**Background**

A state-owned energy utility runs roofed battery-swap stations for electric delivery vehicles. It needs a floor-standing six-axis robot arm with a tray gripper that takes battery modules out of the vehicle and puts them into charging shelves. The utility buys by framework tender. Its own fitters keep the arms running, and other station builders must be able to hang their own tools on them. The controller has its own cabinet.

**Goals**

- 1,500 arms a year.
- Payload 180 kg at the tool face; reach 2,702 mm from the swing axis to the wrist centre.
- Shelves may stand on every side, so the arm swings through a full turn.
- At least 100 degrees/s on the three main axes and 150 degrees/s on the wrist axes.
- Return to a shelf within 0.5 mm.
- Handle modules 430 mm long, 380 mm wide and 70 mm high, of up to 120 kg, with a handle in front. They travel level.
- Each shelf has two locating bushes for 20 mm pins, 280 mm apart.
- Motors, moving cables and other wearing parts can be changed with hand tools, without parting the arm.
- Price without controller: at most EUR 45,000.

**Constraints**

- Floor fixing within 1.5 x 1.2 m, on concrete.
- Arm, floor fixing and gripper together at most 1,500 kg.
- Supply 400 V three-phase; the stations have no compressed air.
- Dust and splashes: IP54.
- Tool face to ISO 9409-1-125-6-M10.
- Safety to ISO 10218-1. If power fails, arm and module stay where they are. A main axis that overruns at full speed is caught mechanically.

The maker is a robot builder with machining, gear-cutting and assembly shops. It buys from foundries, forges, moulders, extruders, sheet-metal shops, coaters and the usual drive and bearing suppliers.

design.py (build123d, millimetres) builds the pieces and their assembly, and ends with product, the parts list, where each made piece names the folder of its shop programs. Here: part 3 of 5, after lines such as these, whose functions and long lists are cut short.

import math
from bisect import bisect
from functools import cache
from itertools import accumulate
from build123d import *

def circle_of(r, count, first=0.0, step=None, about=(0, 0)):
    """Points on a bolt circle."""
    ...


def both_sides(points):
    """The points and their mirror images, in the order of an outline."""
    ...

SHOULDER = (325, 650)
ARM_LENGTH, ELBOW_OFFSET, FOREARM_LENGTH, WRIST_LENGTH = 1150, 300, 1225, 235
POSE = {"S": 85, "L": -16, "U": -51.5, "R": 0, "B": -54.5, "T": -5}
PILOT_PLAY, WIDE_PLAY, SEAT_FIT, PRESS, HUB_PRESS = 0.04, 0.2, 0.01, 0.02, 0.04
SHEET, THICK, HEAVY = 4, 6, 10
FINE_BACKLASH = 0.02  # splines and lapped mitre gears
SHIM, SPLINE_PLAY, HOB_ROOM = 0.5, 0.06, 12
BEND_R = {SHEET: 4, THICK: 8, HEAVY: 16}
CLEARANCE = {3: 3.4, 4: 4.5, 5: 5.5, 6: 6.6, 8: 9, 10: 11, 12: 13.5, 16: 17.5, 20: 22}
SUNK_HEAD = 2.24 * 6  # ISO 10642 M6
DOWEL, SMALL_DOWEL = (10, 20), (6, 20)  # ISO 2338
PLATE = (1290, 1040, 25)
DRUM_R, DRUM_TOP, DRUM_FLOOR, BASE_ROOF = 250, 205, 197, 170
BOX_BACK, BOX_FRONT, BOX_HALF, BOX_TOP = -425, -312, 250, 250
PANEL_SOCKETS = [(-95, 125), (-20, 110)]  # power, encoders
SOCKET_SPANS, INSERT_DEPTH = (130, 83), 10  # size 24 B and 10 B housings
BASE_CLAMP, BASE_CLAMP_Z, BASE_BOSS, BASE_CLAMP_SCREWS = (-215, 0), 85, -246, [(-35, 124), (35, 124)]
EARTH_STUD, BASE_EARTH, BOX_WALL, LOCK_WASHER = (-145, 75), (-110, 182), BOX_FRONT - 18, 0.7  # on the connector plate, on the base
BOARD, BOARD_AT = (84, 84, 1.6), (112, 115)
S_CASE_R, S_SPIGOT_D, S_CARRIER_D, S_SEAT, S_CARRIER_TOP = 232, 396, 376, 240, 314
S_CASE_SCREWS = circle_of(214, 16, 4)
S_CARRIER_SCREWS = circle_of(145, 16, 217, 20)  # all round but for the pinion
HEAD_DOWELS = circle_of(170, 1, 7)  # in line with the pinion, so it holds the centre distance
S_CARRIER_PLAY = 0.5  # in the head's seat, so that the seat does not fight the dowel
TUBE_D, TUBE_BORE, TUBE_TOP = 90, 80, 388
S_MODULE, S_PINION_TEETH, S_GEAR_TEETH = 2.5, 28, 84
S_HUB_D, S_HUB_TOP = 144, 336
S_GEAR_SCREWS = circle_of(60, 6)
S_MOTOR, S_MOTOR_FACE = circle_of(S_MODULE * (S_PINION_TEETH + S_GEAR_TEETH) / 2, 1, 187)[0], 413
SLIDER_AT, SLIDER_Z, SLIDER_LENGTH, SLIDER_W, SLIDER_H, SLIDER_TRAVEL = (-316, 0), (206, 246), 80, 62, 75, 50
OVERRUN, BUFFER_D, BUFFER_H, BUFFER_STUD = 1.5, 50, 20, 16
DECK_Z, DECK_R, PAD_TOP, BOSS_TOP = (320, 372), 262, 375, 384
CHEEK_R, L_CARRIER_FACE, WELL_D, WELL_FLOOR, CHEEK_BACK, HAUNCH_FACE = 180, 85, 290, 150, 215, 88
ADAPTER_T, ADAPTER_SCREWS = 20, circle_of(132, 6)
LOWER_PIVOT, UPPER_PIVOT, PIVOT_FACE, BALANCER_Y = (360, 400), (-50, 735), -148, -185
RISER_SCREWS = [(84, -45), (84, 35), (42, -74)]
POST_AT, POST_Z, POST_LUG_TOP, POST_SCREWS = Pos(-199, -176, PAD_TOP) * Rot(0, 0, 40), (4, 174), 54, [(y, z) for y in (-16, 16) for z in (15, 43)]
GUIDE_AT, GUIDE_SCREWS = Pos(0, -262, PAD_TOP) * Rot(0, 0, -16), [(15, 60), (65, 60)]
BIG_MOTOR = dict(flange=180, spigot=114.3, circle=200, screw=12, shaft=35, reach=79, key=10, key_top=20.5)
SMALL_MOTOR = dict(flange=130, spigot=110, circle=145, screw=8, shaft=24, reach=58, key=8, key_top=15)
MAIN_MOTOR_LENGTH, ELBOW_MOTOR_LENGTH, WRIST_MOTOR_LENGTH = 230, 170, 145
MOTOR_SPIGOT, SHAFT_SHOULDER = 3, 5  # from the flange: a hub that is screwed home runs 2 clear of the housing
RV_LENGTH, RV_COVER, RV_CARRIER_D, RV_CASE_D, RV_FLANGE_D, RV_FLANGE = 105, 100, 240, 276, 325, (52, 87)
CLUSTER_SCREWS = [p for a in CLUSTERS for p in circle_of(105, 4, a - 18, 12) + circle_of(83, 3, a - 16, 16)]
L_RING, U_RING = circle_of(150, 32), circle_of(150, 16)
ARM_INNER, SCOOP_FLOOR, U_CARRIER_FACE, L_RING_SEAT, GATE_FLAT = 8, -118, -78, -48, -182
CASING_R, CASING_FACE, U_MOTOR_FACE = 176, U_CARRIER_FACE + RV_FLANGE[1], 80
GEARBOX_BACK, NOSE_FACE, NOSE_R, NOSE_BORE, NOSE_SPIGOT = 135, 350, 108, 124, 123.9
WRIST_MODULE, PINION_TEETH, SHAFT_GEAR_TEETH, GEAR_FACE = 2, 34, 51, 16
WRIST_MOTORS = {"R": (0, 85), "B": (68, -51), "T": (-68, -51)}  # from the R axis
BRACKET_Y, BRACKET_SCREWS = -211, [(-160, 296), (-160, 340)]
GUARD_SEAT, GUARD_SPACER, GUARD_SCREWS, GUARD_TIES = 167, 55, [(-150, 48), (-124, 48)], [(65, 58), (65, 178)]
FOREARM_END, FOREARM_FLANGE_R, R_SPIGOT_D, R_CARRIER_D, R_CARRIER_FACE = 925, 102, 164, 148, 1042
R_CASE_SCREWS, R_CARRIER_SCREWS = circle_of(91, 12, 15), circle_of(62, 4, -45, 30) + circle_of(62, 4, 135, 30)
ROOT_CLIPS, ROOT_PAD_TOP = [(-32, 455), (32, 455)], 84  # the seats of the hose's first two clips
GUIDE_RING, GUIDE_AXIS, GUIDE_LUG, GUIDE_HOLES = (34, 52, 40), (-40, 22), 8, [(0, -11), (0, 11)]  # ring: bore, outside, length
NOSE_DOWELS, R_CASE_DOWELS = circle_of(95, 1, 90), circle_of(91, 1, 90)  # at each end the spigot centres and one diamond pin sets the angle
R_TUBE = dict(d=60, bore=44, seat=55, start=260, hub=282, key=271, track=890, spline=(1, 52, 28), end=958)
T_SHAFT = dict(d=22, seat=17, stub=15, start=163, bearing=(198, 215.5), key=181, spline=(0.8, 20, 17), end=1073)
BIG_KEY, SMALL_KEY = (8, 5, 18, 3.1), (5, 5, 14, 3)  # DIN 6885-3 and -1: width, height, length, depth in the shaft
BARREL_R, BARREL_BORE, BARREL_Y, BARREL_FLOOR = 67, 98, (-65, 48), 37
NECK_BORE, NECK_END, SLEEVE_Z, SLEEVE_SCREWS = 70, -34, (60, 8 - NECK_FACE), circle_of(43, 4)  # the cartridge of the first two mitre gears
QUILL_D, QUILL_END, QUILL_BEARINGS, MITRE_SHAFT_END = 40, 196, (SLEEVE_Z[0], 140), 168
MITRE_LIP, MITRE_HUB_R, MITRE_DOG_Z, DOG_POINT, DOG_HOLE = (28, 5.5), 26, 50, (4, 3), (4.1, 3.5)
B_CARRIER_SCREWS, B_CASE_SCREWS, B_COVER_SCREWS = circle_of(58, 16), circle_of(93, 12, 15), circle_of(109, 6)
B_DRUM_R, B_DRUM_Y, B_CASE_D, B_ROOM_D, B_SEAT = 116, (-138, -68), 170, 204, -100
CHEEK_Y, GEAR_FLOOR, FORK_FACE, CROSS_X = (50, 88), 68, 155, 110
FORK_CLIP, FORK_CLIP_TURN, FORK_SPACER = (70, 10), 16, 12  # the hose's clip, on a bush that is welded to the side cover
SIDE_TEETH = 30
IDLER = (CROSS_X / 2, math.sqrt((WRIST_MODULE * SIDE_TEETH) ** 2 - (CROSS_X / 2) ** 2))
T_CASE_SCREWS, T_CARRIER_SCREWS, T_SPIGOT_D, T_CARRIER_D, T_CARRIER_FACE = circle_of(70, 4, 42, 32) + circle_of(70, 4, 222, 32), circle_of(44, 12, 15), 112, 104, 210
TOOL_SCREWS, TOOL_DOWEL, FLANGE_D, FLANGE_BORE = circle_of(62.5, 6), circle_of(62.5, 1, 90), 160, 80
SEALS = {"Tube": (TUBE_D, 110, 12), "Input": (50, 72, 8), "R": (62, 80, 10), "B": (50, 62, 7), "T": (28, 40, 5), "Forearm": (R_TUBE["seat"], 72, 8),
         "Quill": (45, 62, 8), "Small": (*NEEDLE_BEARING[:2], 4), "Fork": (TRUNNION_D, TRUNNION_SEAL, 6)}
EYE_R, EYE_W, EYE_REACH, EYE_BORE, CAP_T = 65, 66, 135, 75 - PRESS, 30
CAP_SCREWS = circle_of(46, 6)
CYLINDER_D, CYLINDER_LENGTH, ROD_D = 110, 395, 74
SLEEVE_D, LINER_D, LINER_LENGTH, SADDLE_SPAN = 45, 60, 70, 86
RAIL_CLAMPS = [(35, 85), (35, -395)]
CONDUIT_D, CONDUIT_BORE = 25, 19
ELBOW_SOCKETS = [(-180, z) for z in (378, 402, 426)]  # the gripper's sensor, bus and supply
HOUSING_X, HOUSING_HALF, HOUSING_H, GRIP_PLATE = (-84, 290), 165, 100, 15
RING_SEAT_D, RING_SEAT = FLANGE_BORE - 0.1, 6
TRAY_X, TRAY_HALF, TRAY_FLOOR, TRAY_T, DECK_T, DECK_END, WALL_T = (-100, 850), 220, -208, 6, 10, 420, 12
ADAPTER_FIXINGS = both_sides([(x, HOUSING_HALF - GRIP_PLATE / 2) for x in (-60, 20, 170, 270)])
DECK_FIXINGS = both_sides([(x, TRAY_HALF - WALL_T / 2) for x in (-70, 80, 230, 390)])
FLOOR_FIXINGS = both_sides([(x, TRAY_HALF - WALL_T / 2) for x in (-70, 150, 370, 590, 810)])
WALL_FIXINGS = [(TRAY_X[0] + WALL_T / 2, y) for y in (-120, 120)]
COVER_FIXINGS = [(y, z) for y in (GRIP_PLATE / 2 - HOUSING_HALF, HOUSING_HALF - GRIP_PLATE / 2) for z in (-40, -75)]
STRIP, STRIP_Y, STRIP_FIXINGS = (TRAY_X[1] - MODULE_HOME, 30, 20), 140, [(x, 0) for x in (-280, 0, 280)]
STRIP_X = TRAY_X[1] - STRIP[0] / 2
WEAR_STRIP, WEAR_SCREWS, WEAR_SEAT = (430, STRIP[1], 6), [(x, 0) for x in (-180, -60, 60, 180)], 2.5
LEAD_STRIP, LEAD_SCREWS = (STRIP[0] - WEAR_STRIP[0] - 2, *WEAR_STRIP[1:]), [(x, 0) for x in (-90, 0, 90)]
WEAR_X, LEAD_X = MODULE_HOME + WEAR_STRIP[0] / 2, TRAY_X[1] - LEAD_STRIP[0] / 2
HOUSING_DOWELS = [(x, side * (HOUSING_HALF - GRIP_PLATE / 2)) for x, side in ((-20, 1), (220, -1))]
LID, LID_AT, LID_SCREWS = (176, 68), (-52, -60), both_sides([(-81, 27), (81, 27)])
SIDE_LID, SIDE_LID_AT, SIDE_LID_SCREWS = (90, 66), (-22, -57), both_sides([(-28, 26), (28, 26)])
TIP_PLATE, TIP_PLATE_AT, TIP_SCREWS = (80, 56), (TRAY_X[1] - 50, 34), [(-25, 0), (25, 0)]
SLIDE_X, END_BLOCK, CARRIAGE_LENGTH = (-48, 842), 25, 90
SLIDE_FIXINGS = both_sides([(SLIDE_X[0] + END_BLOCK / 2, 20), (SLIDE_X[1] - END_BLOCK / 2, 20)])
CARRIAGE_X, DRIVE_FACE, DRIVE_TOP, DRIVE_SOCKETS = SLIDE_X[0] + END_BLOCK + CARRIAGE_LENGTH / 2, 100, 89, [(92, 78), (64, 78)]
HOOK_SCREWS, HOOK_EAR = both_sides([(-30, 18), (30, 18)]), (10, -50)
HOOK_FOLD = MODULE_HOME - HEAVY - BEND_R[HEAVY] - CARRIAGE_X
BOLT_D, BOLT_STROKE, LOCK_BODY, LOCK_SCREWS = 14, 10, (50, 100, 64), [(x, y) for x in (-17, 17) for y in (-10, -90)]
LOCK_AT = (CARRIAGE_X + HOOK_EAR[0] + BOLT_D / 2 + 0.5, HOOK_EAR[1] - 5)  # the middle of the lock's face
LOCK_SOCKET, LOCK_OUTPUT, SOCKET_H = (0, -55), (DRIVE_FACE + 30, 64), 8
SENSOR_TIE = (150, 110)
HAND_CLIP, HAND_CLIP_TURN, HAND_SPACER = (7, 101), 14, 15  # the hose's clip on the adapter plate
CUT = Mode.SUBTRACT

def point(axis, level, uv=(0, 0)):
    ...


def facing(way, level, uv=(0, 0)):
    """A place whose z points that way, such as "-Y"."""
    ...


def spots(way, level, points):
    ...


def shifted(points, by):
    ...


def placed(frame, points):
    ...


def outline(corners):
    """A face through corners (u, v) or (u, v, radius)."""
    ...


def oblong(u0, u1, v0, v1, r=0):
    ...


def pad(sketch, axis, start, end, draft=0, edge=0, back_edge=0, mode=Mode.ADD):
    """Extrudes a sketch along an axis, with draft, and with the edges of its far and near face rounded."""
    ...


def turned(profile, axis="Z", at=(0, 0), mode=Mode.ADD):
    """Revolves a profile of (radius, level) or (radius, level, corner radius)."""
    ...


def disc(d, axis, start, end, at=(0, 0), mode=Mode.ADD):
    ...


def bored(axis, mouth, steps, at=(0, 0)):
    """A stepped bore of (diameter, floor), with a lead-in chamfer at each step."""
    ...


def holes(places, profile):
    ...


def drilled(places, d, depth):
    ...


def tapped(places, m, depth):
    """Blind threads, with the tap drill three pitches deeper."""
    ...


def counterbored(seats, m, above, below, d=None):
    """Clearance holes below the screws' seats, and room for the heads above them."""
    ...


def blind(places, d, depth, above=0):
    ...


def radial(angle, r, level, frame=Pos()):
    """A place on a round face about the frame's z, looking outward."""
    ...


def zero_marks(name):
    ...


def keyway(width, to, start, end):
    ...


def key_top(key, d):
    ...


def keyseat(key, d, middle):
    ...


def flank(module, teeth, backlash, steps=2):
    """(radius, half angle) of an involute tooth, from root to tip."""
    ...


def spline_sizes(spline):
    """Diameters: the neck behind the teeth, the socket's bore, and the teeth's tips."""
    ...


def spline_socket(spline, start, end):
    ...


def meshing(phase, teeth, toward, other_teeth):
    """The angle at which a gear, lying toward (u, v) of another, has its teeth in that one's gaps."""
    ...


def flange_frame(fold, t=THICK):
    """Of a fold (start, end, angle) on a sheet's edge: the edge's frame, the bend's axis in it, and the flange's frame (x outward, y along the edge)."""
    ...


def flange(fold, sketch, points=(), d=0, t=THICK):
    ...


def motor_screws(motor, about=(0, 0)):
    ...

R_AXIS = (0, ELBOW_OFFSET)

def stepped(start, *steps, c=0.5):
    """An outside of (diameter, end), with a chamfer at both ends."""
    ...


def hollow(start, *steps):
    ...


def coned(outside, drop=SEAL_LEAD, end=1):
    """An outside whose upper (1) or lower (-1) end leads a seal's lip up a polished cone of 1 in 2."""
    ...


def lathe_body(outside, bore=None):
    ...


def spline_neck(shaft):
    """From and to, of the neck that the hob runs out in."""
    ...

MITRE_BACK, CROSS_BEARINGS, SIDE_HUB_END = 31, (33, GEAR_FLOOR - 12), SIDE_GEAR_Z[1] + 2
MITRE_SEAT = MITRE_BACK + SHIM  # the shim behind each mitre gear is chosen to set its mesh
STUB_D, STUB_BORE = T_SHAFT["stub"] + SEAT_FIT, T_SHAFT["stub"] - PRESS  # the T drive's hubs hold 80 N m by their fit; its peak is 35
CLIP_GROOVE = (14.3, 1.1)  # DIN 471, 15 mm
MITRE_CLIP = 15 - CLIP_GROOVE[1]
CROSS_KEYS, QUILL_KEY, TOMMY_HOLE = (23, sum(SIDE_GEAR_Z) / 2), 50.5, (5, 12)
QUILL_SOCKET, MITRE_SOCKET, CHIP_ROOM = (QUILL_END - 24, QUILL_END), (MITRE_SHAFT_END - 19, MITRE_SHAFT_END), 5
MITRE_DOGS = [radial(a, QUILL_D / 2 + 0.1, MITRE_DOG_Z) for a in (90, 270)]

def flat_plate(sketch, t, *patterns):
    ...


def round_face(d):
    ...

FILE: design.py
# Bent pieces: each fold is (start, end, angle) on an edge of the face that stays flat.
FOLDS = {
    "base bracket": [((-23, 56), (-23, -56), -90)],
    "riser bracket": [((66, 54), (66, -54), 90), ((70, -91), (150, -91), 90)],
    "cable guide": [((0, 14), (90, 14), -90)],
    "cable rail": [((92, -440), (92, 100), -90)],
    "elbow bracket": [((GEARBOX_BACK - 14, 280), (GEARBOX_BACK - 14, 440), -90)],
    "motor guard": [((-162, 118), (-162, -124), 76), ((-128, -130), (-50, -130), 90)],
    "puller hook": [((HOOK_FOLD, -30), (HOOK_FOLD, 30), 90)],
}
SADDLE_HOLES = [(-SADDLE_SPAN / 2, 0), (SADDLE_SPAN / 2, 0)]
RISER_CLAMP, POST_CLAMP = Pos(74, 54) * Rot(0, 0, 90), Pos(0, 120) * Rot(0, 0, 90)
GUIDE_CLAMP, ELBOW_CLAMP = Pos(180, 66) * Rot(0, 0, -62), Pos(-24, 142) * Rot(0, 0, 14)


def make_base_bracket():
    """Carries the harness's first clamp, and comes out with it through the connector window"""
    fold = FOLDS["base bracket"][0]
    with BuildPart() as bracket:
        add(flat_plate(outline([*fold[:2], (22, -56, 8), (22, 56, 8)]), THICK, ([(y, x) for x, y in SADDLE_HOLES], 6)))
        flange(fold, outline([(0, 0), (40, 0, 8), (40, 112, 8), (0, 112)]), [(z - BASE_CLAMP_Z - THICK - BEND_R[THICK], 56 + y) for y, z in BASE_CLAMP_SCREWS], CLEARANCE[8])
    return bracket.part


def make_riser_bracket():
    tongue, shield = FOLDS["riser bracket"]
    with BuildPart() as bracket:
        add(flat_plate(outline([*tongue[:2], (70, -54), (70, -60), (28, -60, 6), (28, -88, 6), (70, -88), *shield[:2], (150, -76, 8), (112, -45, 10), (112, 54, 8)]), THICK, (RISER_SCREWS, CLEARANCE[8])))
        flange(tongue, outline([(0, 0), (109, 0, 8), (109, 108, 8), (0, 108)]), placed(RISER_CLAMP, SADDLE_HOLES), 6)
        flange(shield, outline([(0, 0), (25, 0, 4), (25, -106, 8), (258, -106, 8), (258, -86, 8), (152, 66, 8), (50, 66, 20), (25, 80, 10), (0, 80)]), [(129, -61)], 6)
    return bracket.part


def make_cable_post():
    return flat_plate(oblong(-28, 28, *POST_Z, 8), THICK, (POST_SCREWS, CLEARANCE[6]), (placed(POST_CLAMP, SADDLE_HOLES), 6))


def make_cable_guide():
    with BuildPart() as guide:
        add(flat_plate(outline([*FOLDS["cable guide"][0][:2], (90, 20), (205, 20, 6), (232, 108, 10), (162, 150, 20), (120, 118, 20), (45, 116, 30), (0, 68, 20)]), THICK, (placed(GUIDE_CLAMP, SADDLE_HOLES), 6)))
        flange(FOLDS["cable guide"][0], outline([(0, 0), (68, 0, 6), (68, 90, 6), (0, 90)]), [(y - BEND_R[THICK], x) for x, y in GUIDE_SCREWS], CLEARANCE[8])
    return guide.part


RAIL_SCREWS = [p for p in CAP_SCREWS if p[0] > 0]


def make_cable_rail():
    with BuildPart() as rail:
        add(flat_plate(outline([(92, -440), (92, 100), (80, 125, 8), (-20, 125, 8), (-20, 68, 8), (8, 50, 8), (8, -70, 20), (-20, -130, 20), (-20, -462, 8), (80, -462, 8)]), THICK,
                       (RAIL_SCREWS, CLEARANCE[6]), ([p for at in RAIL_CLAMPS for p in shifted(SADDLE_HOLES, at)], 6)))
        flange(FOLDS["cable rail"][0], outline([(0, 0), (24, 0, 6), (24, 540, 6), (0, 540)]))
    return rail.part


def make_elbow_bracket():
    fold = FOLDS["elbow bracket"][0]
    corner = (-BRACKET_Y - BEND_R[THICK], -fold[0][1])
    with BuildPart() as bracket:
        add(flat_plate(outline([fold[0], fold[1], (-46, 432, 6), (-40, 290, 10), (-20, 230, 30), (-92, 130, 10), (-50, 92, 10), (40, 140, 30), (108, 110, 6), (112, 270)]), THICK, (placed(ELBOW_CLAMP, SADDLE_HOLES), 6)))
        pad(oblong(-12, 96, 330, 400, 8), "Z", 0, THICK, mode=CUT)
        flange(fold, outline([(0, 0), (56, 0, 6), (56, 78, 6), (40, 90, 6), (40, 160, 6), (0, 160)]), shifted(BRACKET_SCREWS, corner), CLEARANCE[8])
        drilled([flange_frame(fold)[2] * Pos(*p, THICK) for p in shifted(ELBOW_SOCKETS, corner)], 14, THICK)
    return bracket.part


def make_motor_guard():
    back, side = FOLDS["motor guard"]
    with BuildPart() as guard:
        add(flat_plate(outline([back[0], back[1], (-128, -124), side[0], side[1], (-50, 118, 10)]), THICK, (GUARD_SCREWS, CLEARANCE[8])))
        flange(back, outline([(0, 0), (40, 0, 10), (84, 45, 10), (84, 215, 10), (46, 242, 10), (0, 242)]), GUARD_TIES, 4)
        flange(side, outline([(0, 0), (40, 0, 10), (40, 60, 10), (18, 78), (0, 78)]))
    return guard.part


# Gripper. The hook draws a module, 380 wide and 70 high, by its handle over the lead-in strips and under the deck, on to the wear strips; meanwhile the guide pins
# lie in the shelf's bushes and bear the tray's tip. At home the deck keeps the module from lifting off the hook, and a spring shoots the lock's bolt in front of the hook's ear.
# The arm carries a module only with the bolt shot. It holds 3,000 N without power; the full load pulls with 2,100 N at full reach and top speed of S
DECK_TOP, WALL_H = -HOUSING_H, -HOUSING_H - DECK_T - TRAY_FLOOR
SENSOR_AT = (DECK_END - 22, 45)  # the sensor sees a module that lies under the deck


def centred(size, r=3):
    return oblong(-size[0] / 2, size[0] / 2, -size[1] / 2, size[1] / 2, r)


def make_adapter_plate():
    with BuildPart() as plate:
        pad(oblong(*HOUSING_X, -HOUSING_HALF, HOUSING_HALF, 3), "Z", 0, GRIP_PLATE)
        drilled(spots("+Z", GRIP_PLATE, TOOL_SCREWS), CLEARANCE[10], GRIP_PLATE)
        drilled(spots("+Z", GRIP_PLATE, both_sides(TOOL_DOWEL)[1:]), 10, GRIP_PLATE)
        counterbored(spots("+Z", GRIP_PLATE - 7, ADAPTER_FIXINGS), 6, 7, 8)
        drilled(spots("+Z", GRIP_PLATE, HOUSING_DOWELS), SMALL_DOWEL[0], GRIP_PLATE)
        tapped(spots("-Z", 0, [SENSOR_TIE]), 4, 8)
        drilled(spots("+Z", GRIP_PLATE, [HAND_CLIP]), 6, GRIP_PLATE)
        bored("Z", GRIP_PLATE, [(RING_SEAT_D, GRIP_PLATE - RING_SEAT)])
    return plate.part


def make_housing_side():
    with BuildPart() as side:
        extrude(outline([(HOUSING_X[0], DECK_TOP), (DECK_END, DECK_TOP), (DECK_END, DECK_TOP + 6), (HOUSING_X[1], -58, 10), (HOUSING_X[1], -GRIP_PLATE), (HOUSING_X[0], -GRIP_PLATE)]), GRIP_PLATE)
        for x in (50, 185):
            pad(oblong(x, x + 70, -76, -38, 16), "Z", 0, GRIP_PLATE, mode=CUT)
        pad(Pos(*SIDE_LID_AT) * centred((70, 38), 8), "Z", 0, GRIP_PLATE, mode=CUT)
        drilled(spots("+Z", GRIP_PLATE, shifted(SIDE_LID_SCREWS, SIDE_LID_AT)), 4, GRIP_PLATE)
        fixings = [(x, GRIP_PLATE / 2) for x, y in ADAPTER_FIXINGS if y > 0]
        tapped(spots("+Y", -GRIP_PLATE, fixings) + spots("-Y", DECK_TOP, fixings), 6, 17)
        blind(spots("+Y", -GRIP_PLATE, [(x, GRIP_PLATE / 2) for x, _ in HOUSING_DOWELS]), SMALL_DOWEL[0], 12)
        covers = [(z, GRIP_PLATE / 2) for y, z in COVER_FIXINGS if y > 0]
        tapped(spots("-X", HOUSING_X[0], covers) + spots("+X", HOUSING_X[1], covers[:1]), 5, 12)
    return side.part


CONDUIT_ENTRY = (112, -68)


def make_rear_cover():
    with BuildPart() as cover:
        add(flat_plate(oblong(-HOUSING_HALF, HOUSING_HALF, DECK_TOP + 1, 0, 3), SHEET, (COVER_FIXINGS, CLEARANCE[5]), ([CONDUIT_ENTRY], 32.5), (shifted(LID_SCREWS, LID_AT), 4)))
        pad(Pos(*LID_AT) * oblong(14 - LID[0] / 2, LID[0] / 2 - 14, 8 - LID[1] / 2, LID[1] / 2 - 8, 6), "Z", 0, SHEET, mode=CUT)
    return cover.part


def make_service_lid():
    return flat_plate(centred(LID), SHEET, (LID_SCREWS, CLEARANCE[4]))


def make_side_lid():
    return flat_plate(centred(SIDE_LID), SHEET, (SIDE_LID_SCREWS, CLEARANCE[4]))


def make_tip_plate():
    """Takes the knocks of the shelf's posts"""
    return flat_plate(centred(TIP_PLATE), SHEET, (TIP_SCREWS, CLEARANCE[4]))


def make_front_cover():
    return flat_plate(oblong(-HOUSING_HALF, HOUSING_HALF, -50, 0, 3), SHEET, (COVER_FIXINGS[::2], CLEARANCE[5]))

def make_gripper_deck():
    with BuildPart() as deck:
        add(flat_plate(oblong(TRAY_X[0], DECK_END, -TRAY_HALF, TRAY_HALF, 3), DECK_T, (ADAPTER_FIXINGS + DECK_FIXINGS, CLEARANCE[6]), ([SENSOR_AT], 12)))
        pad(oblong(-72, 270, -135, 135, 20), "Z", 0, DECK_T, mode=CUT)
        holes(spots("-Z", 0, ADAPTER_FIXINGS), [(0, 0), (SUNK_HEAD / 2, 0), (0, -SUNK_HEAD / 2)])
    return deck.part


def make_tray_side():
    with BuildPart() as side:
        extrude(outline([(TRAY_X[0], 0), (TRAY_X[1], 0), (TRAY_X[1], WALL_H - 26, 6), (DECK_END, WALL_H), (TRAY_X[0], WALL_H)]), WALL_T)
        tapped(spots("+Y", WALL_H, [(x, WALL_T / 2) for x, y in DECK_FIXINGS if y > 0]) + spots("-Y", 0, [(x, WALL_T / 2) for x, y in FLOOR_FIXINGS if y > 0]), 6, 14)
        drilled(spots("+Z", WALL_T, shifted(TIP_SCREWS, TIP_PLATE_AT)), 4, WALL_T)
    return side.part


def make_tray_back():
    with BuildPart() as wall:
        extrude(oblong(WALL_T - TRAY_HALF + 0.5, TRAY_HALF - WALL_T - 0.5, 0, WALL_H - 0.5), WALL_T)
        tapped(spots("-Y", 0, [(y, WALL_T / 2) for _, y in WALL_FIXINGS]), 6, 14)
    return wall.part


STRIP_SCREWS = [p for side in (1, -1) for p in shifted(STRIP_FIXINGS, (STRIP_X, side * STRIP_Y))]
TRAY_SCREWS = FLOOR_FIXINGS + WALL_FIXINGS + STRIP_SCREWS + SLIDE_FIXINGS + shifted(LOCK_SCREWS, LOCK_AT)


def make_tray_floor():
    r, slotted = CLEARANCE[6] / 2, SLIDE_FIXINGS[1:3]  # the puller's far end
    with BuildPart() as floor:
        add(flat_plate(oblong(TRAY_X[0] - 4, TRAY_X[1], -TRAY_HALF - 2, TRAY_HALF + 2, 4), TRAY_T, ([p for p in TRAY_SCREWS if p not in slotted], 2 * r)))
        for at in slotted:
            pad(Pos(*at) * centred((2 * r + 2, 2 * r), r), "Z", 0, TRAY_T, mode=CUT)
    return floor.part


def make_slide_rail():
    """Two of these carry the module"""
    length, width, height = STRIP
    with BuildPart() as rail:
        pad(oblong(-width / 2, width / 2, 0, height), "X", -length / 2, length / 2)
        tapped(spots("-Z", 0, STRIP_FIXINGS), 6, 14)
        tapped(spots("+X", length / 2, [(0, height / 2)]), 10, 19)
        tapped(spots("+Z", height, shifted(WEAR_SCREWS, (WEAR_X - STRIP_X, 0)) + shifted(LEAD_SCREWS, (LEAD_X - STRIP_X, 0))), 4, 9)
    return rail.part


def acetal_strip(size, points):
    length, width, height = size
    with BuildPart() as strip:
        pad(outline([(-length / 2, 0), (length / 2, 0), (length / 2 - height, height), (-length / 2, height)]), "Y", -width / 2, width / 2)
        counterbored(spots("+Z", WEAR_SEAT, points), 4, height, height)
    return strip.part


def make_wear_strip():
    return acetal_strip(WEAR_STRIP, WEAR_SCREWS)


def make_lead_in_strip():
    return acetal_strip(LEAD_STRIP, LEAD_SCREWS)


def make_puller_hook():
    """Run out, its nose stands beyond the guide pins, so the robot can lift it behind the module's handle before the pins enter"""
    nose, (ear_x, ear_y) = WALL_H - 6 - CARRIAGE_TOP - HEAVY - BEND_R[HEAVY], HOOK_EAR
    with BuildPart() as hook:
        add(flat_plate(outline([(-45, -30, 8), (ear_x - 20, ear_y, 8), HOOK_EAR, (ear_x, -30, 4), *FOLDS["puller hook"][0][:2], (-45, 30, 8)]), HEAVY, (HOOK_SCREWS, CLEARANCE[6])))
        flange(FOLDS["puller hook"][0], outline([(0, 0), (nose, 0, 12), (nose, 60, 12), (0, 60)]), t=HEAVY)
    return hook.part


# Bought parts, to their catalogue sizes
def hexagon(across_flats):
    return outline(circle_of(across_flats / math.sqrt(3), 6))


@cache
def cap_screw(m, length):
    """ISO 4762"""
    head, key = {3: (5.5, 2.5), 4: (7, 3), 5: (8.5, 4), 6: (10, 5), 8: (13, 6), 10: (16, 8), 12: (18, 10), 16: (24, 14), 20: (30, 17)}[m]
    with BuildPart() as screw:
        lathe_body(stepped(-length, (m, 0), (head, m), c=m / 12))
        pad(hexagon(key), "Z", m, 0.45 * m, mode=CUT)
    return screw.part


@cache
def button_screw(m, length):
    """ISO 7380"""
    head, high, key = {4: (7.6, 2.2, 2.5), 5: (9.5, 2.75, 3), 6: (10.5, 3.3, 4), 8: (14, 4.4, 5)}[m]
    with BuildPart() as screw:
        lathe_body([(m / 2 - 0.5, -length), (m / 2, 0.5 - length), (m / 2, 0), (head / 2, 0), (head / 2, 0.2 * high), (0.36 * head, 0.8 * high), (0.62 * key, high)])
        pad(hexagon(key), "Z", high, 0.35 * high, mode=CUT)
    return screw.part


def sunk_screw(length):
    """ISO 10642 M6"""
    with BuildPart() as screw:
        lathe_body([(2.4, -length), (3, 0.6 - length), (3, 3 - SUNK_HEAD / 2), (SUNK_HEAD / 2, 0)])
        pad(hexagon(4), "Z", 0, -2.5, mode=CUT)
    return screw.part


def dog_screw(m, length):
    """ISO 4028, from the shoulder of its point"""
    with BuildPart() as screw:
        lathe_body(stepped(-DOG_POINT[1], (DOG_POINT[0], 0), (m, length - DOG_POINT[1])))
        pad(hexagon(m / 2), "Z", length - DOG_POINT[1], length - DOG_POINT[1] - m / 2, mode=CUT)
    return screw.part


@cache
def ring(bore, outside, width):
    with BuildPart() as part:
        turned([(bore / 2, 0), (outside / 2, 0), (outside / 2, width), (bore / 2, width)])
    return part.part


BEARINGS = {"6911": (55, 80, 13), "3007": (35, 62, 20), "3203": (17, 40, 17.5), "6908": (40, 62, 12), "6002": (15, 32, 9),
            "6815": (75, 95, 10), "6201": (12, 32, 10), "6203": (17, 40, 12), "NNF5009": (45, 75, 40)}


def raceway(name, gap=0):
    bore, outside, width = BEARINGS[name]
    r, rise = bore / 2 + 0.16 * (outside - bore) + gap, 0.16 * (outside - bore)
    return [(r, 0), (r, 0.2 * width), (r + rise, 0.4 * width), (r + rise, 0.6 * width), (r, 0.8 * width), (r, width)]


def inner_ring(name):
    bore, outside, width = BEARINGS[name]
    with BuildPart() as part:
        lathe_body(raceway(name), [(bore / 2, 0), (bore / 2, width)])
    return part.part


def outer_ring(name):
    bore, outside, width = BEARINGS[name]
    with BuildPart() as part:
        lathe_body([(outside / 2, 0), (outside / 2, width)], raceway(name, 0.05))
    return part.part


@cache
def circlip(inside, outside, t):
    """DIN 471, as wide as its lugs all round"""
    with BuildPart() as clip:
        add(ring(inside, outside, t))
        pad(oblong(-outside, 0, -1.5, 1.5), "Z", 0, t, mode=CUT)
    return clip.part


def bore_circlip(groove, t, back, lug):
    """DIN 472, as it lies in its groove."""
    eyes = circle_of((groove - lug) / 2 - 0.1, 2, 160, 40)
    with BuildPart() as clip:
        disc(groove, "Z", 0, t)
        disc(groove - 1.4 * back, "Z", 0, t, (-0.3 * back, 0), mode=CUT)
        pad(outline([(0, 0), *circle_of(groove, 2, 160, 40)]), "Z", 0, t, mode=CUT)
        for at in eyes:
            disc(lug, "Z", 0, t, at)
        drilled(spots("+Z", t, eyes), 2.5, t)
    return clip.part


@cache
def parallel_key(key):
    width, height, length, _ = key
    with BuildPart() as part:
        pad(oblong(-width / 2, width / 2, -length / 2, length / 2, width / 2), "X", 0, height)
    return part.part


def make_anchor():
    """Drawn down to the plate's underside; 200 mm more are bonded into the floor"""
    with BuildPart() as anchor:
        lathe_body(stepped(-PLATE[2], (16, 0), (34, 3), (16, 34), c=1))
        pad(hexagon(24), "Z", 3, 17)
    return anchor.part


def dowel(d, length):
    with BuildPart() as pin:
        lathe_body(stepped(0, (d, length), c=d / 10))
    return pin.part


def diamond_pin(d, length):
    """Its lower half is the press-fit shank (p6); the upper (g6) is relieved, and bears only along x."""
    with BuildPart() as pin:
        lathe_body(stepped(0, (d + PRESS, length / 2), (d - SEAT_FIT, length), c=d / 10))
        for side in (1, -1):
            pad(outline([(-0.6 * d, side * 0.08 * d), (0, side * 0.4 * d), (0.6 * d, side * 0.08 * d), (0.6 * d, side * d), (-0.6 * d, side * d)]), "Z", length / 2, length, mode=CUT)
    return pin.part


def make_grease_nipple():
    with BuildPart() as nipple:
        lathe_body([(5, -10), (5, 2), (8, 4), (8, 16, 4)])
        pad(hexagon(14), "Z", 0, 4)
    return nipple.part


def make_grease_plug():
    with BuildPart() as plug:
        lathe_body(stepped(-10, (10, 0)))
        pad(hexagon(5), "Z", 0, -4, mode=CUT)
    return plug.part


def stud_buffer(d, height):
    with BuildPart() as buffer:
        lathe_body(stepped(-BUFFER_STUD, (10, 0), (d, height)))
    return buffer.part


def motor_sockets(motor, length):
    """Mouths of the power and the encoder socket; z points out of them."""
    half = motor["flange"] / 2
    if motor is BIG_MOTOR:
        return facing("+X", half + 36, (0, length - 60)), facing("+X", 72, (0, length + 22))
    return facing("+Z", 85, (half + 21, 0)), facing("+Z", length + 30, (18, 0))


def servo_motor(motor, length):
    """Housing of an AC servo motor with brake and encoder; z runs from the flange's face to the rear."""
    half, screw, big = motor["flange"] / 2, motor["screw"], motor is BIG_MOTOR
    flute = motor["circle"] / 2 / math.sqrt(2) - 1.2 * screw
    fluted = lambda h: outline([(x * math.cos(a) - y * math.sin(a), x * math.sin(a) + y * math.cos(a), r) for a in (k * math.pi / 2 for k in range(4))
                                for x, y, r in ((h, flute - 4, 4), (flute, flute, screw), (flute - 4, h, 4))])
    power, encoder = motor_sockets(motor, length)
    with BuildPart() as housing:
        pad(oblong(-half, half, -half, half, screw + 4), "Z", 0, 1.5 * screw)
        disc(motor["spigot"] - PILOT_PLAY, "Z", -MOTOR_SPIGOT, 0)
        pad(fluted(half - 5), "Z", 1.5 * screw, 0.6 * length)
        pad(fluted(half - 3), "Z", 0.6 * length, length, edge=3)
        pad(fluted(half - 1), "Z", 0.6 * length - 4, 0.6 * length + 4)
        for turn in range(0, 360, 90):
            for v in (14 - flute, flute - 14):
                pad(Rot(0, 0, turn) * oblong(half - 8, half - 1.5, v - 3, v + 3, 1), "Z", 1.5 * screw, length - 8)
        add([at * cap_screw(5, 4) for at in spots("+Z", length, circle_of(0.82 * half, 4, 25))])
        turned([(0, length), (0.64 * half, length), (0.6 * half, length + (44 if big else 24), 6), (0, length + (44 if big else 24))])
        pad(oblong(half - 8, half + (24 if big else 38), -(38 if big else 18), 38 if big else 18, 5), "Z", *((length - 130, length - 30) if big else (45, 75)))
        for at, d in ((power, 28), (encoder, 15)):
            add(at * Pos(0, 0, -20) * Solid.make_cylinder(d / 2 + 2, 20))
        drilled(spots("+Z", 1.5 * screw, motor_screws(motor)), CLEARANCE[screw], 1.5 * screw)
        turned([(0, -SHAFT_SHOULDER), *rotor_profile(motor, length, 0.05)], mode=CUT)
    return housing.part


def rotor_profile(motor, length, gap=0):
    journal, magnets = motor["shaft"] / 2 + 5 + gap, 0.28 * motor["flange"] + 10 * gap
    return [(journal, -SHAFT_SHOULDER), (journal, 25 - gap), (magnets, 25 - gap), (magnets, 0.6 * length + gap), (journal, 0.6 * length + gap), (journal, length - 5 + gap), (0, length - 5 + gap)]


def servo_rotor(motor, length):
    r, reach = motor["shaft"] / 2, motor["reach"]
    with BuildPart() as rotor:
        turned([(0, -reach), (r - 1, -reach), (r, 1 - reach), (r, -SHAFT_SHOULDER), *rotor_profile(motor, length)])
        pad(oblong(-motor["key"] / 2, motor["key"] / 2, 3 - reach, -12, motor["key"] / 2), "X", r - 4, motor["key_top"])
        drilled([facing("-Z", -reach)], motor["screw"], 30)
    return rotor.part


def make_s_case():
    with BuildPart() as case:
        lathe_body([((S_SPIGOT_D - WIDE_PLAY) / 2, DRUM_FLOOR + 1), ((S_SPIGOT_D - WIDE_PLAY) / 2, DRUM_TOP), (S_CASE_R, DRUM_TOP), (S_CASE_R, 256, 2), (S_CASE_R - 5, 258), (S_CASE_R - 5, 274, 2), (S_CASE_R - 12, 276), (S_CASE_R - 12, 302)],
                   [(S_CARRIER_D / 2 + 0.05, DRUM_FLOOR + 1), *race(S_CARRIER_D / 2 + 0.05, 245), (S_CARRIER_D / 2 + 0.05, 302)])
        counterbored(spots("+Z", S_SEAT, S_CASE_SCREWS), 16, 70, 40, d=26)
        for x, y in S_CASE_SCREWS:
            pad(Pos(x, y) * Rot(0, 0, math.degrees(math.atan2(y, x))) * oblong(-15, 45, -15, 15, 15), "Z", S_SEAT, 310, mode=CUT)
        blind([radial(-7, S_CASE_R, S_SEAT + 5)], 10, 12)
        zero_marks("S case")
    return case.part


def race(r, z):
    return [(r, z), (r + 3, z + 3), (r + 3, z + 13), (r, z + 16)]


def make_s_carrier():
    r, bore = (S_CARRIER_D - S_CARRIER_PLAY) / 2, S_HUB_D / 2 + 0.05
    with BuildPart() as carrier:
        lathe_body([(r, 214), *race(r, 245), (r, S_CARRIER_TOP)], [(66, 214), (66, 259.9), (bore, 259.9), *race(bore, 290), (bore, S_CARRIER_TOP)])
        drilled(spots("+Z", S_CARRIER_TOP, S_CARRIER_SCREWS), 16, 30)
        blind(spots("+Z", S_CARRIER_TOP, HEAD_DOWELS), DOWEL[0], DOWEL[1] / 2 + 2)
        drilled(spots("+Z", S_CARRIER_TOP, circle_of(96, 3)), 32, S_CARRIER_TOP - DRUM_TOP)  # the grease rises through the cranks' open roller bearings
    return carrier.part


def make_s_input():
    r = (S_HUB_D - PILOT_PLAY) / 2
    with BuildPart() as hub:
        lathe_body([(r, 260), *race(r, 290), (r, S_HUB_TOP - 0.5), (r - 0.5, S_HUB_TOP)], hollow(260, (96, S_HUB_TOP)))
        drilled(spots("+Z", S_HUB_TOP, S_GEAR_SCREWS), 8, 20)
    return hub.part


def main_case(screws, hole, hub):
    r, bore = (RV_CASE_D - PILOT_PLAY) / 2, RV_CARRIER_D / 2 + 0.05
    with BuildPart() as case:
        lathe_body(stepped(8, (2 * r, RV_FLANGE[0]), (RV_FLANGE_D, RV_FLANGE[1]), (2 * r, RV_LENGTH)), [(bore, 8), *race(bore, 45), (bore, RV_COVER), *hub])
        drilled(spots("+Z", RV_LENGTH, circle_of(82, 6)), 72, RV_LENGTH - RV_COVER)
        drilled(spots("+Z", RV_FLANGE[1], screws), hole, RV_FLANGE[1] - RV_FLANGE[0])
    return case.part


def make_l_case():
    with BuildPart() as case:
        add(main_case(L_RING, 12, [(25, RV_COVER), (25, 45), (17.05, 45), (17.05, RV_LENGTH)]))
        zero_marks("L case")
    return case.part


def make_u_case():
    return main_case(U_RING, CLEARANCE[12], [(25.05, RV_COVER), (25.05, RV_LENGTH)])


def make_main_carrier():
    r = (RV_CARRIER_D - PILOT_PLAY) / 2
    with BuildPart() as carrier:
        lathe_body([(r, 0), *race(r, 45), (r, RV_COVER - 1)], [(26, 0), (26, RV_COVER - 1)])
        drilled([Pos(*p) * Rot(180, 0, 0) for p in CLUSTER_SCREWS], 12, 24)
        drilled(spots("-Z", 0, circle_of(80, 3, 90)), 62, RV_COVER)  # the grease passes through the cranks' open roller bearings
    return carrier.part


INPUT_GEAR_END = 140


def make_input_gear():
    """Sold with the reducer; from the motor's flange face. Its teeth are left off"""
    with BuildPart() as gear:
        lathe_body(coned(stepped(SHAFT_SHOULDER, (SEALS["Input"][0], 92), (34, INPUT_GEAR_END)), 1, -1), hollow(SHAFT_SHOULDER, (BIG_MOTOR["shaft"], 82), (CLEARANCE[12], INPUT_GEAR_END)))
        keyway(BIG_MOTOR["key"], BIG_MOTOR["key_top"] + 0.3, SHAFT_SHOULDER, 80)
    return gear.part


def case_ports(places, depth):
    holes(places, [(0, 5), (9, 5), (9, 0), (5, 0), (5, -11), (4, -11), (4, -depth), (0, -depth)])


def waist(r, z):
    """The room round the cycloid discs, which the grease ports and the cranks' bores open into"""
    return [(r, z - 5), (r - 5, z - 5), (r - 5, z + 5), (r, z + 5)]


R_WAIST, T_WAIST, T_RACE, WRIST_SCREW_SEAT = 972, 184, 160, R_CARRIER_FACE - 102
R_PORTS, T_PORT = [radial(a, 93, R_WAIST) for a in (270, 90)], radial(180, 78, T_WAIST)


def make_r_case():
    bore = R_CARRIER_D / 2 + 0.05
    with BuildPart() as case:
        lathe_body([*stepped(FOREARM_END - 7, (R_SPIGOT_D - PILOT_PLAY, FOREARM_END), (2 * FOREARM_FLANGE_R - 3, 948)), (95, 950), (93, 1034, 5)], [(bore, FOREARM_END - 7), *race(bore, 985), (bore, 1034)])
        drilled(spots("-Z", FOREARM_END, R_CASE_SCREWS), 8, 20)
        blind(spots("-Z", FOREARM_END, R_CASE_DOWELS), DOWEL[0], DOWEL[1] / 2 + 2)
        case_ports(R_PORTS, 22)
        zero_marks("R case")
    return case.part


def make_r_carrier():
    r = (R_CARRIER_D - PILOT_PLAY) / 2
    with BuildPart() as carrier:
        lathe_body([(r, FOREARM_END), *waist(r, R_WAIST), *race(r, 985), (r, R_CARRIER_FACE)], [(32.05, FOREARM_END), *race(32.05, 985), (32.05, 1026), (50, 1026), (50, R_CARRIER_FACE)])
        drilled(spots("-Z", FOREARM_END, circle_of(55, 2, 90)), 32, 58)
        counterbored(spots("-Z", WRIST_SCREW_SEAT, R_CARRIER_SCREWS), 10, WRIST_SCREW_SEAT - FOREARM_END, R_CARRIER_FACE - WRIST_SCREW_SEAT)
    return carrier.part


def make_r_input():
    start, floor = spline_neck(R_TUBE)[1] - 2, R_TUBE["end"] + 2
    with BuildPart() as sleeve:
        steps = stepped(start, (64, 1024))
        lathe_body([*steps[:2], *race(32, 985), *steps[2:]], hollow(start, (spline_sizes(R_TUBE["spline"])[1], floor + CHIP_ROOM), (R_TUBE["bore"], 1024)))
        spline_socket(R_TUBE["spline"], start, floor)
    return sleeve.part


B_FACE, B_SCREW_SEAT, B_BRIDGE, B_END = -BARREL_Y[0], 115, 128, 134


def make_b_case():
    with BuildPart() as case:
        lathe_body(stepped(71, (B_CASE_D - PILOT_PLAY, -B_SEAT), (B_ROOM_D - 2, 20 - B_SEAT), (B_CASE_D - 2, B_END)), [(68.05, 71), *race(68.05, 95), (68.05, B_END)])
        for arms in (oblong(-70, 70, -2.5, 2.5), oblong(-2.5, 2.5, -70, 70), round_face(56)):
            pad(arms, "Z", B_BRIDGE, B_END)
        disc(QUILL_D + 0.1, "Z", B_BRIDGE, B_END, mode=CUT)
        drilled(spots("+Z", 20 - B_SEAT, B_CASE_SCREWS), CLEARANCE[8], 20)
    return case.part


def make_b_carrier():
    spigot, bore = (BARREL_BORE - PILOT_PLAY) / 2, QUILL_D / 2 + 0.05
    with BuildPart() as carrier:
        lathe_body([(spigot, B_FACE - 4), (spigot, B_FACE), (68, B_FACE), *race(68, 95), (68, B_BRIDGE - 1)], [(bore, B_FACE - 4), *race(bore, 95), (bore, B_BRIDGE - 1)])
        drilled(spots("+Z", B_BRIDGE, circle_of(36, 3, 90)), 22, B_BRIDGE)  # the cranks' bores lead the grease on to the mitre gears
        counterbored(spots("+Z", B_SCREW_SEAT, B_CARRIER_SCREWS), 8, 12, 50)
    return carrier.part


BIG_MITRE, SMALL_MITRE = (2.5, 26, 11), (2, 20, 9)  # module, teeth, face


def make_b_input():
    with BuildPart() as shaft:
        steps = stepped(MITRE_SEAT + SHIM, (QUILL_D + SEAT_FIT, SLEEVE_Z[0]), (QUILL_D, B_END - 2))
        lathe_body([*steps[:-2], *race(QUILL_D / 2, 95), *steps[-2:]])
        add(Pos(QUILL_D / 2 - BIG_KEY[3], 0, QUILL_KEY) * parallel_key(BIG_KEY))
        drilled([facing("-Z", MITRE_SEAT + SHIM)], 6, 16)
    return shaft.part


def mitre_gear(size, hub, bore):
    """A hardened mitre gear, bought as one of a lapped pair; from the apex of its cone."""
    module, teeth, face = size
    s = math.sqrt(0.5)
    cone = module * teeth * s
    toe = 1 - face / cone
    side = flank(module, teeth / s, FINE_BACKLASH * module)
    side = [(side[0][0] - 0.5, side[0][1]), *side[1:]]
    heel = [Vector(r * math.cos(a) * s, way * r * math.sin(a), (2 * cone - r * math.cos(a)) * s) for way, run in ((-1, side), (1, side[::-1])) for r, a in run]
    wire = lambda p: Wire([Edge.make_line(p[0], p[1]), Edge.make_three_point_arc(*p[1:4]), Edge.make_line(p[3], p[4]), Edge.make_three_point_arc(*p[4:7]), Edge.make_line(p[6], p[7]), Edge.make_line(p[7], p[0])])
    tooth = Solid.make_loft([wire([p * k for p in heel]) for k in (toe + 0.01, 0.99)])
    r, z = (cone - 1.25 * module) * s, (cone + 1.25 * module) * s
    front = math.floor(z * toe + 0.5)
    with BuildPart() as gear:
        lathe_body([(r * front / z, front), (r, z), (r - 2, z + 2), (hub[0][0], z + 2), *hub], [(bore / 2, front), (bore / 2, hub[-1][1])])
        add([Rot(0, 0, 360 * k / teeth) * tooth for k in range(teeth)])
    return gear.part


def make_b_mitre():
    """It is pressed on until its front lip meets the shaft's end"""
    with BuildPart() as gear:
        add(mitre_gear(BIG_MITRE, [(MITRE_HUB_R, SLEEVE_Z[0] - 2), (23, SLEEVE_Z[0])], MITRE_LIP[0]))
        bored("Z", SLEEVE_Z[0], [(QUILL_D - HUB_PRESS, MITRE_SEAT)])
        drilled([at * Pos(0, 0, 7) for at in MITRE_DOGS], 6, 8)
        keyway(BIG_KEY[0], key_top(BIG_KEY, QUILL_D), QUILL_KEY - 11, SLEEVE_Z[0])
    return gear.part


def make_t_mitre():
    with BuildPart() as gear:
        add(mitre_gear(SMALL_MITRE, [(13, MITRE_BACK)], STUB_BORE))
        keyway(SMALL_KEY[0], key_top(SMALL_KEY, T_SHAFT["stub"]), 0, MITRE_BACK)
    return gear.part


def make_t_case():
    bore = T_CARRIER_D / 2 + 0.05
    with BuildPart() as case:
        lathe_body(stepped(FORK_FACE - 4, (T_SPIGOT_D - PILOT_PLAY, FORK_FACE), (158, T_CARRIER_FACE - 5), c=1), [(bore, FORK_FACE - 4), *race(bore, T_RACE), (bore, T_CARRIER_FACE - 5)])
        counterbored(spots("+Z", FORK_FACE + 38, T_CASE_SCREWS), 8, 15, 40, d=14)
        case_ports([T_PORT], 28)
        zero_marks("T case")
    return case.part


def make_t_carrier():
    r = (T_CARRIER_D - PILOT_PLAY) / 2
    with BuildPart() as carrier:
        lathe_body([(r, FORK_FACE), *race(r, T_RACE), *waist(r, T_WAIST), (r, T_CARRIER_FACE)],
                   [(12.05, FORK_FACE), *race(12.05, T_RACE), (12.05, FORK_FACE + 40.1), (0, FORK_FACE + 40.1), (0, T_CARRIER_FACE)])
        drilled(spots("-Z", FORK_FACE, circle_of(35, 3)), 28, T_WAIST + 4 - FORK_FACE)
        drilled(spots("+Z", T_CARRIER_FACE, T_CARRIER_SCREWS), 8, 18)
    return carrier.part


def make_t_input():
    with BuildPart() as shaft:
        steps = stepped(12, (STUB_D, MITRE_CLIP), (CLIP_GROOVE[0], MITRE_CLIP + CLIP_GROOVE[1]), (STUB_D, MITRE_SEAT), (24, FORK_FACE + 40 - CROSS_X))
        lathe_body([*steps[:-2], *race(12, T_RACE - CROSS_X), *steps[-2:]])
        keyseat(SMALL_KEY, T_SHAFT["stub"], CROSS_KEYS[0])
    return shaft.part


def make_spring_cylinder():
    r = CYLINDER_D / 2
    with BuildPart() as cylinder:
        lathe_body([(11, -30), (12, -29), (12, 0), (42, 0), (r, 22, 25), (r, CYLINDER_LENGTH - 90, 300), (r - 9, CYLINDER_LENGTH, 4)])
        turned([(0, 55), (41.1, 55), (41.1, CYLINDER_LENGTH - 100), (ROD_D / 2 + 0.05, CYLINDER_LENGTH - 100), (ROD_D / 2 + 0.05, CYLINDER_LENGTH), (0, CYLINDER_LENGTH)], mode=CUT)
    return cylinder.part


def make_spring_rod():
    with BuildPart() as rod:
        lathe_body(stepped(-455, (82, -430), (ROD_D, 0), (24, 30), c=1))
    return rod.part


def saddle(d, span):
    """A two-hole pipe saddle; the pipe runs along y."""
    r, end = d / 2, span / 2 + 9
    with BuildPart() as clip:
        pad(outline([(-end, 0), (-r, 0), (-r, d, r), (r, d, r), (r, 0), (end, 0), (end, 2), (r + 2, 2), (r + 2, d + 2, r + 2), (-r - 2, d + 2, r + 2), (-r - 2, 2), (-end, 2)]), "Y", -18, 18)
        drilled(spots("+Z", 2, [(-span / 2, 0), (span / 2, 0)]), CLEARANCE[6], 2)
    return clip.part


def clip_axis(d):
    return -30, d / 2 + 3


def lined_clip(d):
    """DIN 3016 rubber-lined clip"""
    with BuildPart() as clip:
        disc(d + 5, "Y", -10, 10, clip_axis(d))
        pad(oblong(clip_axis(d)[0], 9, -9, 9), "Z", 0, 2)
        disc(d, "Y", -10, 10, clip_axis(d), CUT)
        drilled([Pos(0, 0, 2)], CLEARANCE[6], 2)
    return clip.part


def make_conduit_guide():
    """A ring with rounded mouths, through which the conduit slides"""
    (bore, outside, length), half = GUIDE_RING, GUIDE_RING[2] / 2 - 2
    with BuildPart() as guide:
        turned([(bore / 2, -length / 2, 7), (outside / 2, -length / 2, 1.5), (outside / 2, length / 2, 1.5), (bore / 2, length / 2, 7)], "Y", GUIDE_AXIS)
        pad(outline([(GUIDE_AXIS[0], 0), (10, 0), (10, GUIDE_LUG, 2), (GUIDE_AXIS[0] + 20, GUIDE_LUG)]), "Y", -half, half)
        drilled(spots("+Z", GUIDE_LUG, GUIDE_HOLES), CLEARANCE[6], GUIDE_LUG)
    return guide.part


def make_tube_boot():
    """Keeps splashes out of the cable tube; it turns with the head, and ends at the clamp above"""
    with BuildPart() as boot:
        for wall, mode in ((4, Mode.ADD), (0, CUT)):
            disc(TUBE_D + 6 + wall, "Z", 0, 8, mode=mode)
            loft([Pos(0, 0, 8) * round_face(TUBE_D + 6 + wall), Pos(22, 0, 53) * round_face(SLEEVE_D + 4 + wall)], mode=mode)
    return boot.part


def make_tie_mount():
    with BuildPart() as mount:
        pad(oblong(-8, 8, -14, 14, 2), "Z", 0, 8)
        for y in (-9, 9):
            pad(oblong(y - 3, y + 3, 2, 5), "X", -8, 8, mode=CUT)
        counterbored([Pos(0, 0, 4)], 4, 4, 4, d=8)
    return mount.part


GLAND_THREAD, GLAND_HEX, GLAND_BEND, GLAND_SOCKET = 10, 8, 30, 24
GLAND_MOUTH = facing("-Y", -GLAND_BEND, (0, GLAND_HEX + GLAND_BEND))


def make_conduit_gland():
    with BuildPart() as gland:
        disc(32, "Z", -GLAND_THREAD, 0)
        pad(hexagon(42), "Z", 0, GLAND_HEX)
        disc(CONDUIT_D, "Z", -GLAND_THREAD, GLAND_HEX, mode=CUT)
        with BuildSketch(Plane.XY.offset(GLAND_HEX)):
            Circle(18)
            Circle(CONDUIT_D / 2, mode=CUT)
        revolve(axis=Axis((0, -GLAND_BEND, GLAND_HEX), (1, 0, 0)), revolution_arc=90)
        add(GLAND_MOUTH * ring(CONDUIT_D, 40, GLAND_SOCKET))
    return gland.part


def make_gland_nut():
    with BuildPart() as nut:
        pad(hexagon(41), "Z", 0, 6)
        disc(32, "Z", 0, 6, mode=CUT)
    return nut.part


def panel_socket(screws):
    """Bulkhead housing of the B series with its insert and locking lever"""
    end = screws[-1][1] - 5
    with BuildPart() as socket:
        pad(oblong(-22, 22, -end - 10, end + 10, 4), "Z", 0, 4)
        pad(oblong(-21.5, 21.5, -end, end, 5), "Z", 4, 28)
        pad(oblong(-17, 17, 4.5 - end, end - 4.5, 3), "Z", 12, 28, mode=CUT)
        pad(oblong(-17, 17, 4.5 - end, end - 4.5, 3), "Z", -INSERT_DEPTH, 0)
        pad(outline(both_sides([(28, end - 1.5), (-5, end - 1.5), (-5, end + 1), (34, end + 1, 4)])), "Z", 14, 24)
        drilled(spots("+Z", 4, screws), CLEARANCE[4], 4)
    return socket.part


def make_user_socket():
    with BuildPart() as socket:
        lathe_body(stepped(-12, (14, 0), (12, 15)))
        pad(hexagon(17), "Z", 0, 4)
        disc(8, "Z", 6, 15, mode=CUT)
    return socket.part


def make_board_spacer():
    with BuildPart() as spacer:
        pad(hexagon(5.5), "Z", 0, 10)
        disc(3, "Z", -4, 0)
        drilled([Pos(0, 0, 10)], 3, 7)
    return spacer.part


SLIDE_H, CARRIAGE_TOP = 22, 36


def make_slide_barrel():
    """Guide and ball screw, with the belt case behind and the motor and its drive beside them"""
    with BuildPart() as barrel:
        pad(outline([(-24, 0), (24, 0), (24, 10), (30, 16), (30, SLIDE_H), (-30, SLIDE_H), (-30, 16), (-24, 10)]), "X", *SLIDE_X)
        for x in (SLIDE_X[0], SLIDE_X[1] - END_BLOCK):
            pad(oblong(x, x + END_BLOCK, -36, 36, 3), "Z", 0, SLIDE_H + 2)
        drilled(spots("-Z", 0, SLIDE_FIXINGS), 6, 14)
        pad(oblong(-36, 112, 0, 70, 6), "X", SLIDE_X[0] - 36, SLIDE_X[0])
        pad(oblong(48, 108, 5, 65, 5), "X", SLIDE_X[0], DRIVE_FACE + 10)
        pad(oblong(48, 108, 5, DRIVE_TOP, 3), "X", DRIVE_FACE + 10, DRIVE_FACE + 50)
        for at in DRIVE_SOCKETS:
            disc(14, "X", DRIVE_FACE, DRIVE_FACE + 10, at)
        disc(10, "Z", DRIVE_TOP, DRIVE_TOP + SOCKET_H, LOCK_OUTPUT)
    return barrel.part


def make_slide_carriage():
    half = CARRIAGE_LENGTH / 2
    with BuildPart() as carriage:
        pad(oblong(-half, half, -38, 38, 3), "Z", 8, CARRIAGE_TOP)
        pad(outline([(-24.1, 0), (24.1, 0), (24.1, 10), (30.1, 16), (30.1, SLIDE_H + 0.05), (-30.1, SLIDE_H + 0.05), (-30.1, 16), (-24.1, 10)]), "X", -half, half, mode=CUT)
        drilled(spots("+Z", CARRIAGE_TOP, HOOK_SCREWS), 6, 11)
    return carriage.part


BOLT_AXIS, BOLT_TIP, PLUNGER = (0, CARRIAGE_TOP + HEAVY / 2), HOOK_EAR[1] - LOCK_AT[1] + BOLT_STROKE - 1, (22, -70, -40)


def make_lock_body():
    (width, length, height), (d, start, end) = LOCK_BODY, PLUNGER
    with BuildPart() as body:
        pad(oblong(-width / 2, width / 2, -length, 0, 3), "Z", 0, height)
        disc(10, "Z", height, height + SOCKET_H, LOCK_SOCKET)
        disc(BOLT_D + 0.06, "Y", end, 0, BOLT_AXIS, CUT)
        disc(d + 0.2, "Y", start - BOLT_STROKE, end, BOLT_AXIS, CUT)
        drilled(spots("-Z", 0, LOCK_SCREWS), 6, 14)
    return body.part


def make_lock_bolt():
    with BuildPart() as bolt:
        disc(PLUNGER[0], "Y", *PLUNGER[1:], BOLT_AXIS)
        turned([(0, PLUNGER[2]), (BOLT_D / 2, PLUNGER[2]), (BOLT_D / 2, BOLT_TIP - 1), (BOLT_D / 2 - 1, BOLT_TIP), (0, BOLT_TIP)], "Y", BOLT_AXIS)
    return bolt.part


def make_module_sensor():
    with BuildPart() as sensor:
        lathe_body(stepped(1 - DECK_T, (12, 22)))
        pad(hexagon(17), "Z", 0, 4)
    return sensor.part


base = Pos(0, 0, PLATE[2])
head = base * Rot(0, 0, POSE["S"])
arm = head * Pos(point("Y", 0, SHOULDER)) * Rot(0, POSE["L"], 0)
casing = arm * Pos(0, 0, ARM_LENGTH) * Rot(0, -POSE["U"], 0)
roll = casing * facing("+X", 0, R_AXIS)
wrist = casing * Pos(FOREARM_LENGTH, 0, ELBOW_OFFSET)
fork = wrist * Rot(0, -POSE["B"], 0)
twist = fork * facing("+X", 0)
tool = twist * Rot(0, 0, 90 + POSE["T"])
FLIP = Rot(180, 0, 0)
hand = tool * Pos(0, 0, WRIST_LENGTH) * FLIP
tray = hand * Pos(0, 0, TRAY_FLOOR)


def up(z, turn=0):
    return Pos(0, 0, z) * Rot(0, 0, turn)


def on(frame, way, level, points):
    return [frame * at for at in spots(way, level, points)]


def where(frame, *xyz):
    return [round(v, 3) for v in (frame * Pos(*(xyz or (0, 0, 0)))).position]


def toward(frame, *xyz):
    return [round(v, 6) for v in ((frame * Pos(*(xyz or (0, 0, 1)))).position - frame.position)]


panel = base * facing("+X", BOX_BACK - THICK)
hatch, board = panel * Pos(*BOARD_AT, -SHEET), panel * Pos(*BOARD_AT, 10)
sockets = [at * Rot(0, 0, turn) for at, turn in zip(on(panel, "-Z", 0, PANEL_SOCKETS), (180, 0))]
earths = [panel * Pos(*EARTH_STUD, THICK), base * facing("-X", BOX_WALL, BASE_EARTH)]

slider, stop_cover = [base * Pos(*SLIDER_AT, z) for z in SLIDER_Z]
l_reducer, u_reducer = head * facing("-Y", L_CARRIER_FACE, SHOULDER), casing * facing("+Y", U_CARRIER_FACE)
adapter = head * facing("+Y", WELL_FLOOR, SHOULDER)
MOTORS = {"S": head * Pos(*S_MOTOR) * up(S_MOTOR_FACE, -90), "L": adapter * up(ADAPTER_T, 180), "U": casing * facing("+Y", U_MOTOR_FACE) * Rot(0, 0, -90),
          **{a: roll * Pos(*WRIST_MOTORS[a]) * up(GEARBOX_BACK, turn) * FLIP for a, turn in (("R", 90), ("B", 0), ("T", 180))}}
PINIONS = {"S": head * Pos(*S_MOTOR) * up(S_MOTOR_FACE, meshing(0, S_GEAR_TEETH, S_MOTOR, S_PINION_TEETH)) * FLIP, "L": MOTORS["L"] * FLIP, "U": MOTORS["U"] * FLIP,
           **{a: roll * Pos(*at) * up(GEARBOX_BACK, meshing(0, SHAFT_GEAR_TEETH, at, PINION_TEETH)) for a, at in WRIST_MOTORS.items()}}
MOTOR_SIZES = {"S": (BIG_MOTOR, MAIN_MOTOR_LENGTH), "L": (BIG_MOTOR, MAIN_MOTOR_LENGTH), "U": (BIG_MOTOR, ELBOW_MOTOR_LENGTH), **dict.fromkeys("RBT", (SMALL_MOTOR, WRIST_MOTOR_LENGTH))}

cable_clip, root_clip = [at * Rot(0, 0, -90) for at in on(roll, "+Y", ROOT_PAD_TOP, ROOT_CLIPS)]
fork_seat, hand_seat = fork * facing("+Y", CHEEK_Y[1] + SHEET, FORK_CLIP), hand * Pos(*HAND_CLIP)
clips = [root_clip, fork_seat * up(FORK_SPACER, -90 - FORK_CLIP_TURN), hand_seat * up(HAND_SPACER, HAND_CLIP_TURN - 90)]
CLIP_BODIES, TIE_BODIES = ["upper arm", "fork", "hand"], ["upper arm", "upper arm", "hand"]
mitres, b_carrier, b_case, cheek = wrist * facing("-X", 0), wrist * facing("-Y", 0), fork * facing("-Y", 0), fork * facing("+Y", 0)
b_input, b_cover = b_carrier * Rot(0, 0, 180 / BIG_MITRE[1]), b_case * up(-B_DRUM_Y[0])
first_phase = 180 / SMALL_MITRE[1] + POSE["B"]
idler_phase = meshing(first_phase, SIDE_TEETH, (IDLER[0], -IDLER[1]), SIDE_TEETH)
second_phase = meshing(idler_phase, SIDE_TEETH, IDLER, SIDE_TEETH)
idler = cheek * Pos(IDLER[0], -IDLER[1]) * Rot(0, 0, idler_phase)
cross = [cheek * Rot(0, 0, first_phase), cheek * Pos(CROSS_X, 0) * Rot(0, 0, second_phase)]
carriers = [wrist * facing("+Y", 0), cheek * Pos(CROSS_X, 0)]
t_input = twist * up(CROSS_X, 180 / SMALL_MITRE[1] - second_phase)

pivots = [head * facing("-Y", PIVOT_FACE, LOWER_PIVOT), arm * facing("-Y", PIVOT_FACE, UPPER_PIVOT)]
span = (pivots[0].inverse() * pivots[1]).position
balancer = head * Pos(point("Y", BALANCER_Y, LOWER_PIVOT)) * Rot(0, math.degrees(math.atan2(span.X, span.Y)), 0)
eyes = [balancer * facing("-Y", 0) * Rot(0, 0, 180), balancer * facing("-Y", 0, (0, span.length))]
rail = eyes[1] * up(EYE_W / 2 + CAP_T)
riser, post, guide = head * up(BOSS_TOP), head * POST_AT * facing("+X", 0), head * GUIDE_AT * facing("-Y", 0)
hanger = base * facing("-Z", BASE_CLAMP_Z + THICK, BASE_CLAMP)
bracket, guard = casing * facing("-Y", BRACKET_Y), casing * up(GUARD_SEAT + GUARD_SPACER)
saddles = [riser * flange_frame(FOLDS["riser bracket"][0])[2] * RISER_CLAMP * FLIP, post * POST_CLAMP * FLIP, guide * GUIDE_CLAMP * FLIP,
           rail * Pos(*RAIL_CLAMPS[1], THICK), rail * Pos(*RAIL_CLAMPS[0], THICK), bracket * ELBOW_CLAMP * up(THICK), hanger * up(THICK, 90)]
SADDLE_BODIES = ["head", "head", "head", "balancer rod", "balancer rod", "upper arm", "base"]
